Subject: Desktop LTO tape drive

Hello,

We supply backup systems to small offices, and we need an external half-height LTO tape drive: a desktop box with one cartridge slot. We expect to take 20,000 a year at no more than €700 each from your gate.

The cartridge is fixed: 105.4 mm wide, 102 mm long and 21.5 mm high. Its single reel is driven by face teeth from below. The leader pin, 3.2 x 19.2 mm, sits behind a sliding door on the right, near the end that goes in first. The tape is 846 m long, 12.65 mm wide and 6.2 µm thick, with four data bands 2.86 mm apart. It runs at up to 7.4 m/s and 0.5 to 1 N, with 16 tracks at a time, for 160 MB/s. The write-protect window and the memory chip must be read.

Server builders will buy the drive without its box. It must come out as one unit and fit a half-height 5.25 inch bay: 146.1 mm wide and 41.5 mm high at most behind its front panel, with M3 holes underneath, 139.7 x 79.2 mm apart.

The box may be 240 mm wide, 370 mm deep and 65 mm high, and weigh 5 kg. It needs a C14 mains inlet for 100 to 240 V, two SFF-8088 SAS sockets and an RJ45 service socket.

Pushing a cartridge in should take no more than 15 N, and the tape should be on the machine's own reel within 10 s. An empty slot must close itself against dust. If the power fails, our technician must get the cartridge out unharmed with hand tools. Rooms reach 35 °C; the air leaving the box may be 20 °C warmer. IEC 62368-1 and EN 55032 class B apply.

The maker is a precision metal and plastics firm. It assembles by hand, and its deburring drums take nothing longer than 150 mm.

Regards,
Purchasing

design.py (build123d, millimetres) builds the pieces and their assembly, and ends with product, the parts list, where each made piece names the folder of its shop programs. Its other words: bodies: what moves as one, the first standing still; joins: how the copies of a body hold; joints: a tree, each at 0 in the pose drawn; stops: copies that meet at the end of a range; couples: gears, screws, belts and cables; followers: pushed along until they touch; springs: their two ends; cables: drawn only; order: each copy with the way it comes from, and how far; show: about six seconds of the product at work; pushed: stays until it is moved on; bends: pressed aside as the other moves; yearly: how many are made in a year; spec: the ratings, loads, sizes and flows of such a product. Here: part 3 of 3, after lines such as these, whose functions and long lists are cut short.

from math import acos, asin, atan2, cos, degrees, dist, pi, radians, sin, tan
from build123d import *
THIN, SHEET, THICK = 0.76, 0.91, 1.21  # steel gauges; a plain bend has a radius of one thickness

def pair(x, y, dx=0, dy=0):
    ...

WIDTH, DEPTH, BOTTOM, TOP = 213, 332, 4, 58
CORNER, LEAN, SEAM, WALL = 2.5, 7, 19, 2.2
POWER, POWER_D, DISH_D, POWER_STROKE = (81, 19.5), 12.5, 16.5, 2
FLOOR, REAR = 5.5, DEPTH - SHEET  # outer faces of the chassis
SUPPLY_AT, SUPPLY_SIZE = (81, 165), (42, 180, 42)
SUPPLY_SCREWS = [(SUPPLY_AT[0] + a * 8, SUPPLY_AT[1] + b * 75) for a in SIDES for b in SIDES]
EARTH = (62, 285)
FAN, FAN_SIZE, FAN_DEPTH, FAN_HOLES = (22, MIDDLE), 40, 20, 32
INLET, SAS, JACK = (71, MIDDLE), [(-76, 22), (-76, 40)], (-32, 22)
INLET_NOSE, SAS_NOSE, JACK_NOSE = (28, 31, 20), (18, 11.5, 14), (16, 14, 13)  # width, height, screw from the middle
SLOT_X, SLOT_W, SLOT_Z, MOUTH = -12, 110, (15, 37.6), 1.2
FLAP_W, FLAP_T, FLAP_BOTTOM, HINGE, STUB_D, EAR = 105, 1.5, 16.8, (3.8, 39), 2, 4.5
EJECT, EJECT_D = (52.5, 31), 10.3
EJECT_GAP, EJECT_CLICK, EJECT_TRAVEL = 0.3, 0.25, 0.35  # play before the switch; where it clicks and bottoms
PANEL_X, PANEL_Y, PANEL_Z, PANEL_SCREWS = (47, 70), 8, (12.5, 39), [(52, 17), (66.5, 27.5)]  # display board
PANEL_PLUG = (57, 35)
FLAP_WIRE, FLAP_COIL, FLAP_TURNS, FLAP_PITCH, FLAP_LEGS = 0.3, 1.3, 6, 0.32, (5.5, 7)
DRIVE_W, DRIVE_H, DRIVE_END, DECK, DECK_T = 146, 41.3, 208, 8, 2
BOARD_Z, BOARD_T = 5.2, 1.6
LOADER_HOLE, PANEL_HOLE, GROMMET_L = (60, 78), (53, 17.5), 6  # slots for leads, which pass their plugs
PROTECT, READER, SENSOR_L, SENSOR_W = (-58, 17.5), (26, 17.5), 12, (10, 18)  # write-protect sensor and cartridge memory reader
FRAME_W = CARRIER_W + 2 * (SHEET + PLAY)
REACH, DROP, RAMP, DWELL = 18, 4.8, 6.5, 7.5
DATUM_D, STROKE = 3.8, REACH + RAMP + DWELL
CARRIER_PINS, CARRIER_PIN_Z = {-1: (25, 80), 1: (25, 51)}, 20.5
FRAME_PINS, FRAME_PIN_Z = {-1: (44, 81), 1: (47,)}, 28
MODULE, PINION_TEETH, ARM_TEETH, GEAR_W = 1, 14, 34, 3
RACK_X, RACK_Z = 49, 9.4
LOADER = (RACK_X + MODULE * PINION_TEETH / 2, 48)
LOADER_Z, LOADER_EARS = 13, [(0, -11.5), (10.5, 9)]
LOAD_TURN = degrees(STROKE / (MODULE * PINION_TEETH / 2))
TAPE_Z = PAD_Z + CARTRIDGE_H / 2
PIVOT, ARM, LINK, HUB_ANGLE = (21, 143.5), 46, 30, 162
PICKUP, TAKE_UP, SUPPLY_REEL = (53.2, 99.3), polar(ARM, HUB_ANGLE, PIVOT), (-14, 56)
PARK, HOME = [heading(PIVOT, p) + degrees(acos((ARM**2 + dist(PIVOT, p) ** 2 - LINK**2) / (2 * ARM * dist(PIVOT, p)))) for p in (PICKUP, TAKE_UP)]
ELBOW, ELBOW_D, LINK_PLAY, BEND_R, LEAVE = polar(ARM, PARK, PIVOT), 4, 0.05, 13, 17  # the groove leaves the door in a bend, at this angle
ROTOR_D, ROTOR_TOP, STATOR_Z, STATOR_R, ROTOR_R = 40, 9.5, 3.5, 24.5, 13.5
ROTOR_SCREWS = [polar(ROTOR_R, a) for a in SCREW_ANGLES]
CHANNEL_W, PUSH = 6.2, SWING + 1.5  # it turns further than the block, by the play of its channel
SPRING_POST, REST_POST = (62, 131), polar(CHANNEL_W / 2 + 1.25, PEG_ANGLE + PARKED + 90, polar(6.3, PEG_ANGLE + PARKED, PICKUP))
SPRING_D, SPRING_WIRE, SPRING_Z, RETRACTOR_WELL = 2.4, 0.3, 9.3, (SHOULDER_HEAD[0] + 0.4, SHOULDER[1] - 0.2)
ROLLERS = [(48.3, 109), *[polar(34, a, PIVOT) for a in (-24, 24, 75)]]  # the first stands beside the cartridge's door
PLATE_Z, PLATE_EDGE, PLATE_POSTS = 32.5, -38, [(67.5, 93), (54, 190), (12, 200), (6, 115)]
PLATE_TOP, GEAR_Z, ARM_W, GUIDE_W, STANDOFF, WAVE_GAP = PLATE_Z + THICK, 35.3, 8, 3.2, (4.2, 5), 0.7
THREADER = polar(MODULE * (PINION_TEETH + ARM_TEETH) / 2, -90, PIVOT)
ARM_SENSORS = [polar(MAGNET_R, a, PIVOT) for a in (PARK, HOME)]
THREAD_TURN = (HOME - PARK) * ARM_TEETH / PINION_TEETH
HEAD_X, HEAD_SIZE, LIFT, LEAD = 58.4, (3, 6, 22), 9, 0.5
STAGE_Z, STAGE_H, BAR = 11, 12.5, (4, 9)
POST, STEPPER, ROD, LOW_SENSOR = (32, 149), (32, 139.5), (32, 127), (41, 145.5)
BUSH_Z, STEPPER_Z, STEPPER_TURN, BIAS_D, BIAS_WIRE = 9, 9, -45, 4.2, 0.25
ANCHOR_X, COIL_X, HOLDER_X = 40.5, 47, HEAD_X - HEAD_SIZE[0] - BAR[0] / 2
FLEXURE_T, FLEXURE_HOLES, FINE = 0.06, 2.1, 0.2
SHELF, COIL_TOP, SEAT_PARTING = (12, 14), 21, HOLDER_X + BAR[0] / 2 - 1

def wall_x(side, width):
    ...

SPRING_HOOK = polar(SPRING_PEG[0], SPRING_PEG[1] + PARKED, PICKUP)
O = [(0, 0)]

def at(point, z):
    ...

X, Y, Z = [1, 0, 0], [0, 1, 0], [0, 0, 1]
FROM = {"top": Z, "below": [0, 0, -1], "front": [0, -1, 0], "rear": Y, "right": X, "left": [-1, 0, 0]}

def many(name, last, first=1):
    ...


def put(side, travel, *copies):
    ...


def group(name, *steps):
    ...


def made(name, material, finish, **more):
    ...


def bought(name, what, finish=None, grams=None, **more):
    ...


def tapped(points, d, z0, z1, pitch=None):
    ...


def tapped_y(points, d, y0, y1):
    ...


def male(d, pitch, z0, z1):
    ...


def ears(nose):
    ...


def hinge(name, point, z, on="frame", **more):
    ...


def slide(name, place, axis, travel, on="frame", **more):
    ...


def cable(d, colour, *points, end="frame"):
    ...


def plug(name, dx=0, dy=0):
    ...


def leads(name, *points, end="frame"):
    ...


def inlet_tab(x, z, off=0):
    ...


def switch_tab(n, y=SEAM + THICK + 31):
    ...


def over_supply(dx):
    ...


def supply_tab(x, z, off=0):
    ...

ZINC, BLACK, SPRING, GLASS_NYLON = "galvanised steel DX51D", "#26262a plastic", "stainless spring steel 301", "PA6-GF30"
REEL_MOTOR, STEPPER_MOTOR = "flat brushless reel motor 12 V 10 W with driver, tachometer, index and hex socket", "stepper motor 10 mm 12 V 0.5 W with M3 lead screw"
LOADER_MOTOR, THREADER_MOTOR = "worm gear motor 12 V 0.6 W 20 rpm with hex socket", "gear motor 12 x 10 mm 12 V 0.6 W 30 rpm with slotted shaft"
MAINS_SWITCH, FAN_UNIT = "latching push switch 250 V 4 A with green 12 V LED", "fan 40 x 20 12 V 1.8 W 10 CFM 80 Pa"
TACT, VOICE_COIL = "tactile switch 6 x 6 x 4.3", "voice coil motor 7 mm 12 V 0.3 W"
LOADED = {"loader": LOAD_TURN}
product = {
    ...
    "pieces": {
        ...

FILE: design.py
        **made("Spring finger", SPRING, "stainless steel", flexible=True),
        **made("Faceplate", "PC-ABS V0", BLACK, set=True),
        **made("Window", "PC", "#3a3a3c plastic"),
        **made("Eject button", "PC-ABS V0", "#7f93e0 plastic"),
        **made("Flap", "PC-ABS V0", BLACK),
        **made("Flap spring", SPRING, "stainless steel", flexible=True),

        **made("Left entry guide", "acetal (POM)", "#9a9a96 plastic"),
        **made("Right entry guide", "acetal (POM)", "#9a9a96 plastic"),
        **made("Display board", "FR4", "green"),
        **made("Deck", "aluminium A380", "aluminium"),
        **made("Lid", ZINC, "zinc steel"),
        **made("Main board", "FR4", "green"),
        **made("Chuck", GLASS_NYLON, "black plastic"),
        **made("Reel hub", "PC", "clear"),
        **made("Reel flange", "PC", "clear"),
        **made("Loader frame", ZINC, "zinc steel"),
        **made("Shuttle", "stainless steel 430", "stainless steel"),
        **made("Slider", "acetal (POM)", "white plastic"),
        **made("Carrier", "stainless steel 430", "stainless steel"),
        **made("Cartridge catch", SPRING, "stainless steel", flexible=True),
        **made("Catch plate", "stainless steel 430", "stainless steel"),
        **made("Hold-down spring", SPRING, "stainless steel", flexible=True, folder="hold_down_spring"),
        **made("Frame pin", "stainless steel 304", "stainless steel", set=True, folder="loader_pin"),
        **made("Carrier pin", "stainless steel 304", "stainless steel", set=True, folder="loader_pin"),
        **made("Pinion", "sintered steel", "steel"),
        **made("Guide plate", ZINC, "zinc steel"),
        **made("Threader arm", GLASS_NYLON, "black plastic"),
        **made("Threader link", GLASS_NYLON, "black plastic"),
        **made("Leader block", "acetal (POM)", "grey plastic"),
        **made("Retractor", "acetal (POM)", "white plastic"),
        **made("Retractor spring", "stainless steel 304", "stainless steel"),
        **made("Axle", "stainless steel 304", "stainless steel"),
        **made("Leader axle", "stainless steel 304", "stainless steel"),
        **made("Roller", "aluminium 6061-T6", "aluminium"),
        **made("Head carriage", "PPS-GF40", "black plastic"),
        **made("Head holder", "PPS-GF40", "black plastic"),
        **made("Bias spring", "stainless steel 304", "stainless steel"),
        **made("Flexure", SPRING, "stainless steel", flexible=True),
        # Screws on rotors and pivots have a nylon locking patch, which their names leave out
        **{n: {"bought": "ISO7045 M3x6"} for n in ("Cover screw", "Supply screw", "Rear screw", "Drive screw", "Switch screw")},
        **{n: {"bought": "ISO7045 M2x4"} for n in ("Lid screw", "Frame screw", "Stepper screw")},
        **{n: {"bought": "ISO7045 M2x5"} for n in ("Board screw", "Stator screw", "Chuck screw", "Hub screw", "Loader screw", "Plate screw")},
        **{n: {"bought": "TAPPING 2.2x6.5"} for n in ("Bezel screw", "Display screw")},
        **{n: {"bought": "STANDOFF M3x5"} for n in ("Arm pivot", "Stop pin")},
        **bought("Inlet screw", "ISO7045 M3x10"),
        **bought("Fan screw", "ISO7045 M3x25"),
        **bought("Nut", "ISO4032 M3"),
        **bought("Toothed washer", "serrated lock washer DIN 6798 A 3.2", "zinc steel", 0.05),
        **bought("Arm screw", "ISO7380 M3x5"),
        **bought("Arm washer", "ISO7089 M3"),
        **bought("Wave washer", "light wave spring washer 4.3 x 7 x 0.1, free height 1.2, 8 N/mm", "stainless steel", 0.02),
        **bought("Preload washer", "bearing preload wave washer 3.1 x 4.3 x 0.05, free height 0.9, 5 N/mm", "stainless steel", 0.01),
        **bought("Gasket", "conductive foam gasket 204 x 5 x 1.8, self-adhesive", "grey rubber", 0.5, material="foam"),
        **bought("Wire clip", "self-adhesive cable clip", "white plastic", 0.4),
        **bought("Inlet sleeve", "PVC insulating sleeve 300 V for a 4.8 x 0.8 tab", "white plastic", 0.4),
        **bought("Switch sleeve", "PVC insulating sleeve 300 V for a 3 x 0.6 tab", "white plastic", 0.3),
        **bought("Supply sleeve", "PVC insulating sleeve 300 V for a 16 x 10 terminal block, two wires", "white plastic", 1),
        **bought("Threader screw", "ISO7045 M1.6x3"),
        **bought("Flexure screw", "thread-cutting screw 1.6 x 3.5", "stainless steel", 0.1, threads=male(1.6, -0.6, 0, -3.5)),
        **bought("Shoulder screw", "shoulder screw M2, shoulder 3 x 2.5, low head 4.5 x 1", "stainless steel", 0.3, threads=male(2, 0.4, 0, -2)),
        **bought("Foot", "FOOT 14x5.5"),
        **bought("Clinch nut", "CLINCH M3"),
        **bought("Earth stud", "STUD M4x10"),
        **bought("Earth nut", "ISO4032 M4"),
        **bought("Earth lug", "toothed ring terminal M4", "brass", 1),
        **bought("Grommet", "oval rubber grommet for a 12 x 6 slot in 2 mm", "black rubber", 0.2),
        **bought("Magnet", "MAGNET 20x2"),
        **bought("Arm magnet", "MAGNET 3x1.5"),
        **bought("Arm sensor", "Hall switch 3.3 V on a 4 x 4 board with leads", "black plastic", 0.1),
        **bought("Protect sensor", "reflective sensor module 3.3 V for the write-protect window", "black plastic", 0.5),
        **bought("Memory reader", "LTO-CM reader module 13.56 MHz 3.3 V with antenna", "green", 0.9),
        **bought("Guide post", "ISO2338 3x28"),
        **bought("Inner ring", "BEARING 683"),
        **bought("Outer ring", "BEARING 683"),
        **bought("Power switch", MAINS_SWITCH, "black plastic", 10, threads=tapped_y(pair(0, 0, dx=10), 3, 0, 3)),
        **bought("Power plunger", MAINS_SWITCH, "white plastic", 1),
        **bought("Power supply", "enclosed power supply 100-240 V to 12 V 5 A, 60 W, fused", "zinc steel", 420,
                 threads=tapped([(x - SUPPLY_AT[0], y - SUPPLY_AT[1]) for x, y in SUPPLY_SCREWS], 3, 0, 6.5)),
        **bought("Mains inlet", "IEC 60320 C14 inlet 250 V with T2A fuse", "black plastic", 25),
        **bought("Network jack", "RJ45 panel jack with magnetics", "black plastic", 8, threads=ears(JACK_NOSE)),
        **bought("SAS socket", "SFF-8088 panel socket", "nickel", 18, threads=ears(SAS_NOSE)),
        **bought("Fan", FAN_UNIT, "black plastic", 20),
        **bought("Fan rotor", FAN_UNIT, "black plastic", 8),
        **bought("Controller chip", "tape controller chip BGA-256, 3 W", "black plastic", 1),
        **bought("Thermal pad", "soft thermal pad 15 x 15 x 1, 5 W/mK", "grey rubber", 0.3),
        **bought("Eject switch", TACT, "black plastic", 0.2),
        **bought("Eject plunger", TACT, "black plastic", 0.1),
        **bought("Reel motor", REEL_MOTOR, "zinc steel", 18),
        **bought("Reel rotor", REEL_MOTOR, "nickel", 35, threads=tapped(ROTOR_SCREWS, 2, ROTOR_TOP - STATOR_Z, ROTOR_TOP - STATOR_Z - 4)),
        **bought("Loader motor", LOADER_MOTOR, "zinc steel", 16),
        **bought("Loader shaft", LOADER_MOTOR, "stainless steel", 0.5),
        **bought("Threader motor", THREADER_MOTOR, "zinc steel", 10, threads=tapped(pair(0, 0, dx=4.5), 1.6, 0, -3)),
        **bought("Threader shaft", THREADER_MOTOR, "stainless steel", 0.5),
        **bought("Stepper", STEPPER_MOTOR, "zinc steel", 4),
        **bought("Lead screw", STEPPER_MOTOR, "stainless steel", 1.3, threads=male(3, LEAD, 1, PLATE_Z - STEPPER_Z - 0.5)),
        **bought("Lead nut", "anti-backlash lead nut M3", "brass", 0.8, threads=tapped(O, 3, 0, 5)),
        **bought("Head", "16-channel thin-film tape head with flex cables", "#4a4a52 plastic", 1.5),
        **bought("Coil magnet", VOICE_COIL, "nickel", 1.2),
        **bought("Voice coil", VOICE_COIL, "copper", 0.3),
    },
    "bodies": {
        "frame": ["Chassis-1"],
        "power": ["Power button-1", "Power plunger-1"],
        "eject": ["Eject button-1"],
        "contact": ["Eject plunger-1"],
        "flap": ["Flap-1"],
        "fan": ["Fan rotor-1"],
        "loader": ["Loader shaft-1", "Pinion-1"],
        "shuttle": ["Shuttle-1"],
        "slider": ["Slider-1"],
        "carrier": ["Carrier-1", "Cartridge catch-1", "Catch plate-1", *many("Hold-down spring", 2), *many("Carrier pin", 4)],
        "retractor": ["Retractor-1"],
        "threader": ["Threader shaft-1", "Pinion-2"],
        "arm": ["Threader arm-1", "Arm magnet-1"],
        "link": ["Threader link-1", "Leader axle-1"],
        "leader": ["Leader block-1"],
        "chuck": ["Reel rotor-1", "Chuck-1", "Magnet-1", *many("Chuck screw", 3)],
        "reel": ["Reel rotor-2", "Reel hub-1", "Reel flange-1", *many("Hub screw", 3)],
        **{f"roller {n}": [f"Roller-{n}", *many("Outer ring", 2 * n, 2 * n - 1)] for n in (1, 2, 3, 4)},
        "stepper": ["Lead screw-1"],
        "head": ["Head carriage-1", "Lead nut-1", "Coil magnet-1", *many("Flexure", 2), *[f"Flexure screw-{n}" for n in (1, 2, 5, 6)]],
        "tracking": ["Head holder-1", "Head-1", "Voice coil-1", *[f"Flexure screw-{n}" for n in (3, 4, 7, 8)]],
    },
    "joins": [
        *[[c, "Chassis-1", "press"] for c in many("Clinch nut", 6) + ["Earth stud-1"]],  # self-clinching
        *[[c, "Chassis-1", "glue"] for c in many("Foot", 4) + many("Spring finger", 6) + ["Gasket-1"]],  # the adhesive of fingers and gasket conducts
        ["Power button-1", "Power plunger-1", "press"],
        ["Window-1", "Faceplate-1", "glue"],
        *[["Faceplate-1", f"{side} entry guide-1", "stake"] for side in ("Left", "Right")],
        *[[c, "Power supply-1", "glue"] for c in many("Wire clip", 2)],
        *[[c, "Mains inlet-1", "press"] for c in many("Inlet sleeve", 2)],
        *[[c, "Power switch-1", "press"] for c in many("Switch sleeve", 2)],
        ["Supply sleeve-1", "Power supply-1", "press"],
        ["Faceplate-1", "Lid-1", "snap"],
        ["Eject switch-1", "Display board-1", "solder"],
        ["Controller chip-1", "Main board-1", "solder"],
        ["Thermal pad-1", "Controller chip-1", "glue"],  # only tacky, and squeezed against the deck
        ["Magnet-1", "Chuck-1", "glue"],
        ["Reel flange-1", "Reel hub-1", "weld"],
        *[[c, "Loader frame-1", "stake"] for c in many("Frame pin", 3)],
        *[[c, "Carrier-1", "stake"] for c in many("Carrier pin", 4)],
        *[[c, "Carrier-1", "weld"] for c in ["Cartridge catch-1", *many("Hold-down spring", 2)]],
        ["Catch plate-1", "Cartridge catch-1", "weld"],
        *[[c, "Deck-1", "glue"] for c in ("Protect sensor-1", "Memory reader-1")],
        *[[c, "Guide plate-1", "glue"] for c in many("Arm sensor", 2)],
        ["Arm magnet-1", "Threader arm-1", "glue"],
        ["Pinion-1", "Loader shaft-1", "glue"],  # the flat carries the torque
        ["Pinion-2", "Threader shaft-1", "glue"],
        *[[c, "Guide plate-1", "press"] for c in many("Stop pin", 2) + ["Arm pivot-1"]],  # self-clinching
        ["Leader axle-1", "Threader link-1", "press"],
        *[[c, "Deck-1", "press"] for c in many("Axle", 4) + many("Guide post", 2)],
        *[[f"Outer ring-{n}", f"Roller-{(n + 1) // 2}", "glue"] for n in range(1, 9)],
        ["Lead nut-1", "Head carriage-1", "glue"],
        ["Coil magnet-1", "Head carriage-1", "glue"],
        ["Voice coil-1", "Head holder-1", "glue"],
        ["Head-1", "Head holder-1", "glue"],
    ],
    "joints": [
        slide("power", [POWER[0], SEAM, POWER[1]], Y, POWER_STROKE),
        slide("eject", at((EJECT[0], 0), EJECT[1]), Y, EJECT_GAP + EJECT_TRAVEL),
        slide("contact", at((EJECT[0], PANEL_Y), EJECT[1]), Y, EJECT_TRAVEL),
        {"name": "flap", "type": "hinge", "on": "frame", "moves": "flap", "at": at((SLOT_X, HINGE[0]), HINGE[1]), "axis": X, "range": [0, 90]},
        {"name": "fan", "type": "hinge", "on": "frame", "moves": "fan", "at": [FAN[0], REAR - 10, FAN[1]], "axis": Y},
        hinge("loader", LOADER, RACK_Z, axis=FROM["below"], range=[0, LOAD_TURN], holds_by=["Loader motor-1", "Loader shaft-1"]),
        slide("shuttle", at((SLOT_X, 45), FRAME_PIN_Z), Y, STROKE),
        slide("slider", at((wall_x(1, FRAME_W), CARRIER_PINS[1][1]), CARRIER_PIN_Z), FROM["front"], RAMP + DWELL, "shuttle"),
        slide("carrier", at((SLOT_X, 45), CARRIER_PIN_Z), FROM["below"], DROP, "slider"),
        hinge("retractor", PICKUP, DECK, range=[-PUSH - 1, 0]),
        hinge("threader", THREADER, GEAR_Z, axis=FROM["below"], range=[0, THREAD_TURN], after=LOADED),
        hinge("arm", PIVOT, GEAR_Z, range=[0, HOME - PARK]),
        hinge("link", ELBOW, GEAR_Z, "arm", range=[-20, 3]),
        hinge("leader", PICKUP, TAPE_Z, "link", axis=FROM["below"]),
        hinge("chuck", SUPPLY_REEL, DECK),
        hinge("reel", TAKE_UP, DECK),  # it waits at its index while the arm swings
        *[hinge(f"roller {n}", xy, TAPE_Z) for n, xy in enumerate(ROLLERS, 1)],
        hinge("stepper", STEPPER, STEPPER_Z, axis=FROM["below"], range=[0, 360 * LIFT / LEAD]),
        slide("head", at(POST, STAGE_Z), Z, LIFT),
        slide("tracking", at((COIL_X, PIVOT[1]), COIL_TOP), Z, FINE, "head", range=[-FINE, FINE], flexes="Flexure-1"),  # both flex
    ],
    "stops": [
        {"joint": "flap", "at": 0, "between": ["Flap-1", "Faceplate-1"]},
        {"joint": "shuttle", "at": 0, "between": ["Shuttle-1", "Frame pin-3"]},
        {"joint": "shuttle", "at": STROKE, "between": ["Shuttle-1", "Shoulder screw-2"]},
        {"joint": "arm", "at": 0, "between": ["Threader arm-1", "Stop pin-1"]},
        {"joint": "arm", "at": HOME - PARK, "between": ["Threader arm-1", "Stop pin-2"]},
        {"joint": "head", "at": 0, "between": ["Head carriage-1", "Deck-1"]},
        {"joint": "head", "at": LIFT, "between": ["Head carriage-1", "Guide plate-1"]},
    ],

    "couples": [
        {"follows": "shuttle", "drive": "loader", "ratio": STROKE / LOAD_TURN, "between": ["Shuttle-1", "Pinion-1"]},
        {"follows": "arm", "drive": "threader", "ratio": PINION_TEETH / ARM_TEETH, "between": ["Threader arm-1", "Pinion-2"]},
        {"follows": "head", "drive": "stepper", "ratio": LEAD / 360, "between": ["Lead nut-1", "Lead screw-1"]},
    ],
    "followers": [
        {"joint": "contact", "between": ["Eject plunger-1", "Eject button-1"], "pushed": True},  # the switch's dome returns both
        {"joint": "slider", "between": ["Slider-1", "Loader frame-1"], "pushed": True},
        {"joint": "carrier", "between": ["Carrier pin-3", "Shuttle-1"], "pushed": True},  # all four pins run in ramp and track
        {"joint": "retractor", "between": ["Retractor-1", "Shuttle-1"], "pushed": True},  # its spring returns it to its post
        {"joint": "link", "between": ["Leader axle-1", "Guide plate-1"], "pushed": True},
        {"joint": "leader", "between": ["Leader block-1", "Retractor-1", "Guide plate-1", "Reel hub-1"], "pushed": True},
    ],
    "springs": [
        {"copy": "Flap spring-1", "from": ["flap", at((SLOT_X + FLAP_W / 2 + 0.45, HINGE[0]), HINGE[1] - EAR)],
         "to": ["frame", at((SLOT_X + FLAP_W / 2 + 2.5, HINGE[0] + FLAP_LEGS[1]), HINGE[1] + FLAP_COIL)]},
        {"copy": "Retractor spring-1", "from": ["retractor", at(SPRING_HOOK, SPRING_Z)], "to": ["frame", at(SPRING_POST, SPRING_Z)]},
        {"copy": "Bias spring-1", "from": ["head", at(ROD, SHELF[1])], "to": ["frame", at(ROD, PLATE_Z)]},
    ],
    "bends": [["Flexure-1", "Head holder-1"], ["Flexure-2", "Head holder-1"]],

    "cables": [
        # Mains: live through the switch, neutral, and earth to its stud; the supply's case is earthed by its screws
        cable(2.4, "brown", inlet_tab(7, -2), inlet_tab(7, -2, 8), (78, 277, 46), *over_supply(-1.5)[::-1], switch_tab(0, 60), switch_tab(0)),
        cable(2.4, "brown", switch_tab(1), switch_tab(1, 60), *over_supply(1.5), (85, 270, 46), supply_tab(5, 25, 12), supply_tab(5, 25)),
        cable(2.4, "blue", inlet_tab(-7, -2), inlet_tab(-7, -2, 8), (68, 284, 32), supply_tab(10, 25, 12), supply_tab(10, 25)),
        cable(2.4, "green", inlet_tab(0, 2), (73, 294, 35), (84, 289, 14), (EARTH[0] + 14, EARTH[1], FLOOR + THICK + 2)),
        *[cable(1.8, colour, supply_tab(x, 13), supply_tab(x, 13, 10), (45, 262, 16), plug("host", x + 26, 12), plug("host", x + 26)) for colour, x in (("yellow", -9), ("black", -12))],
        *[cable(1.2, colour, supply_tab(x, 16), supply_tab(x, 16, 10), (50, 290, z), (46, 312, z), (FAN[0] + FAN_SIZE / 2, 316, z)) for colour, x, z in (("red", -15, 26), ("black", -17, 24))],
        *[cable(1.2, colour, supply_tab(x, 10), supply_tab(x, 10, 8), (57, 262, z), (57, 66, z), switch_tab(n, 60), switch_tab(n)) for colour, x, z, n in (("red", -4, 20, 2), ("black", -6, 22, 3))],
        # Two host ports and the service port
        *[cable(4, "black", (x, REAR - 32, z), (x, 275, z), plug("host", -12 + 5 * n, 20), plug("host", -12 + 5 * n)) for n, (x, z) in enumerate(SAS)],
        cable(3, "grey", (JACK[0], REAR - 20, JACK[1]), (JACK[0], 285, JACK[1]), plug("network", -16, 22), plug("network", -8), plug("network")),
        *leads("chuck", (-42, 80, 1.8), (-20, 84, 1.5), (SUPPLY_REEL[0], SUPPLY_REEL[1] + STATOR_R, 1.5)),
        *leads("reel", (-3, 130, 1.8), (-18, 129.5, 1.5), (TAKE_UP[0], TAKE_UP[1] - STATOR_R, 1.5)),
        *leads("loader", (47, 80, 2), (*LOADER_HOLE, 3), (*LOADER_HOLE, 11), (LOADER[0] + 5, LOADER[1] + 33, LOADER_Z + 6), (LOADER[0], LOADER[1] + 30, LOADER_Z + 7)),
        *leads("threader", (*THREADER, 2), (*THREADER, PLATE_Z - 26)),
        *[lead for (x, y), way in zip(ARM_SENSORS, (1, -1)) for lead in leads(
            "threader", (21, 116, 2.5), (21, 115.6, 5), (21, 113.4, 8), (21, 112.8, 20), (21, 112, 32), (21 + way, 112.5, 34.4), (21 + 10 * way, 117, 34.4), (x, y - 2, 34.4))],
        *leads("stepper", (STEPPER[0] - 5, STEPPER[1], STEPPER_Z - 6.5)),
        *leads("protect", (PROTECT[0], PROTECT[1] + 10, 2), (*PROTECT, DECK - 4)),
        *leads("memory", (READER[0], READER[1] + 10, 2), (*READER, DECK - 4)),
        *leads("display", (35, 60, 2), (*PANEL_HOLE, 2), (*PANEL_HOLE, 10), (PANEL_PLUG[0], PANEL_Y + 5, 24), (PANEL_PLUG[0], PANEL_Y + BOARD_T + 1.5, PANEL_PLUG[1] - 3)),
        *leads("head", (55, 149, 2), (56.5, 148, 5), (56.5, 148.5, 8), (56.5, 148.5, 10), (57.5, PIVOT[1] + HEAD_SIZE[1] / 2, 10), end="tracking"),
        *leads("head", (52, 144, 2), (51, 139, 4), (50, 138, 8), (COIL_X + 1, 137.5, 11), (COIL_X, 138, 17), (COIL_X, PIVOT[1] - 3.5, 17), end="head"),
    ],
    "spec": {
        "size": [WIDTH, DEPTH + 3, TOP], "volts": 230, "watts": 35,
        "mates": [["Mains inlet-1", "C14"], ["Network jack-1", "RJ45 jack"], ["Chassis-1", "fan 40 seat"]],
        "air": {"in": [0, -1, 0], "watts": 35, "rise": 15},
        "work": [{"drive": "loader", "by": "motor", "out": "shuttle", "travel": STROKE, "newtons": 20, "rated": 285},
                 {"drive": "threader", "by": "motor", "out": "arm", "travel": HOME - PARK, "newtons": 6 * ARM, "rated": 190},
                 {"drive": "stepper", "by": "motor", "out": "head", "travel": LIFT, "newtons": 0.5, "rated": 0.5}],
    },
    "order": [
        *[group(f"roller {n}", put("top", 20, f"Roller-{n}"),
                put("below", 10, f"Inner ring-{2 * n - 1}", f"Outer ring-{2 * n - 1}"),
                put("top", 10, f"Inner ring-{2 * n}", f"Outer ring-{2 * n}")) for n in (1, 2, 3, 4)],
        group("reel", put("top", 10, "Reel hub"), put("top", 10, "Reel flange")),
        group("head", put("top", 10, "Head carriage"), put("top", 20, "Lead nut"), put("top", 20, "Coil magnet", "Voice coil"),
              put("top", 20, "Head holder"), put("top", 10, "Flexure-2"), put("top", 10, *many("Flexure screw", 8, 5)),
              put("below", 10, "Flexure-1"), put("below", 10, *many("Flexure screw", 4)), put("right", 10, "Head")),
        group("carrier", put("top", 10, "Carrier"), put("below", 10, "Cartridge catch"), put("below", 10, "Catch plate"), put("below", 10, *many("Hold-down spring", 2))),
        group("loader", put("top", 10, "Loader frame"), put("right", 10, "Slider"), put("top", 40, "Shuttle"),
              put("left", 10, *many("Frame pin", 2)), put("right", 10, "Frame pin-3"), put("front", 100, "@carrier"),
              put("left", 10, *many("Carrier pin", 2)), put("right", 10, *many("Carrier pin", 4, 3))),
        group("loader motor", put("top", 10, "Loader motor", "Loader shaft"), put("below", 10, "Pinion-1")),
        group("threader", put("top", 10, "Guide plate"), put("below", 10, "Arm pivot", *many("Stop pin", 2)),
              put("below", 15, "Threader motor", "Threader shaft"), put("top", 10, *many("Threader screw", 2)),
              put("top", 10, *many("Arm sensor", 2)), put("top", 10, "Threader link"), put("top", 10, "Threader arm"), put("top", 10, "Arm magnet"),
              *[put("top", 10, c) for c in ("Wave washer", "Arm washer", "Arm screw")], put("top", 10, "Pinion-2"),
              put("below", 15, "Leader block"), put("below", 30, "Leader axle")),
        group("board", put("top", 10, "Main board"), put("top", 10, "Controller chip"), put("top", 10, "Thermal pad")),
        group("flap", put("top", 10, "Flap"), put("right", 10, "Flap spring")),
        group("display", put("top", 10, "Display board"), put("front", 10, "Eject switch", "Eject plunger")),
        group("front", put("top", 10, "Faceplate"), put("front", 10, "Window"), put("rear", 20, "@flap"),
              put("rear", 20, "Left entry guide", "Right entry guide"), put("rear", 20, "Eject button"),
              put("rear", 20, "@display"), put("rear", 15, *many("Display screw", 2))),
        group("drive", put("top", 10, "Deck"), put("top", 35, *many("Guide post", 2)), put("below", 10, *many("Grommet", 2)),
              put("top", 35, "Protect sensor", "Memory reader"),
              *[put("below", 15, f"Reel motor-{n}", f"Reel rotor-{n}") for n in (1, 2)], put("below", 10, *many("Stator screw", 6)),
              put("top", 35, "Chuck"), put("top", 35, *many("Chuck screw", 3)), put("top", 35, "Magnet"),
              put("top", 35, "@reel"), put("top", 35, *many("Hub screw", 3)),
              put("top", 35, "Retractor"), put("top", 35, "Shoulder screw-1"), put("top", 35, "Retractor spring"),
              *[put("top", 35, f"@roller {n}") for n in (1, 2, 3, 4)], put("top", 35, *many("Preload washer", 4)), put("top", 35, *many("Axle", 4)),
              put("top", 40, "Stepper", "Lead screw"), put("top", 35, *many("Stepper screw", 2)), put("top", 35, "@head"), put("top", 35, "Bias spring"),
              put("top", 35, "@loader"), put("top", 40, *many("Frame screw", 4)), put("top", 35, "Shoulder screw-2"),
              put("top", 35, "@loader motor"), put("top", 35, *many("Loader screw", 2)),
              put("top", 35, "@threader"), put("top", 15, *many("Plate screw", 4)),
              put("below", 10, "@board"), put("below", 10, *many("Board screw", 5)),
              put("top", 35, "Lid"), put("top", 10, *many("Lid screw", 4)), put("front", 20, "@front")),
        put("top", 10, "Chassis"), put("top", 55, *many("Clinch nut", 4)), put("front", 15, *many("Clinch nut", 6, 5)), put("below", 15, "Earth stud"),
        put("left", 10, *many("Spring finger", 3)), put("right", 10, *many("Spring finger", 6, 4)), put("top", 10, "Gasket"),
        put("front", 30, "Mains inlet", "Network jack", *many("SAS socket", 2)), put("front", 30, "Fan", "Fan rotor"),
        put("rear", 10, *many("Toothed washer", 8, 5)), put("rear", 30, *many("Rear screw", 6), *many("Inlet screw", 2), *many("Fan screw", 4)),
        put("front", 15, *many("Nut", 6)), put("top", 55, "Earth lug"), put("top", 55, "Earth nut"),
        put("rear", 30, "Power switch", "Power plunger"), put("front", 15, *many("Switch screw", 2)),
        put("front", 25, "Bezel"), put("rear", 15, *many("Bezel screw", 5)), put("front", 15, "Power button"),
        {"put": ["@drive"], "path": [[0, 0, 0.1], [0, 25, 0], [0, 0, 60]]}, put("below", 15, *many("Drive screw", 4)),
        put("top", 55, "Power supply"), put("below", 15, *many("Supply screw", 4)), put("top", 15, *many("Wire clip", 2)),
        put("front", 15, *many("Inlet sleeve", 2)), put("rear", 15, *many("Switch sleeve", 2)), put("rear", 15, "Supply sleeve"),
        put("rear", 320, "Cover"), put("below", 10, *many("Toothed washer", 4)), put("below", 10, *many("Cover screw", 4)),
        put("rear", 10, *many("Toothed washer", 10, 9)), put("rear", 10, *many("Cover screw", 6, 5)), put("below", 10, *many("Foot", 4)),
    ],
    "show": [
        {"move": {"power": POWER_STROKE}, "seconds": 0.3},
        {"light": True, "seconds": 0.4},
        {"move": {"flap": 90, "fan": 720}, "seconds": 0.8},
        {"move": {"loader": LOAD_TURN, "fan": 1440}, "seconds": 1.2},
        {"move": {"threader": 80, "fan": 1800}, "seconds": 0.8, "steady": True},  # slowly out of the door
        {"move": {"threader": THREAD_TURN, "fan": 2160}, "seconds": 0.8},
        {"move": {"stepper": 180 * LIFT / LEAD, "tracking": FINE}, "seconds": 0.5},
        {"move": {"reel": 720, "chuck": -360, "fan": 3600, **{f"roller {n}": 2400 for n in (1, 2, 3, 4)}}, "seconds": 1.5, "steady": True},
        {"move": {"eject": EJECT_GAP + EJECT_CLICK}, "seconds": 0.3},
    ],
}
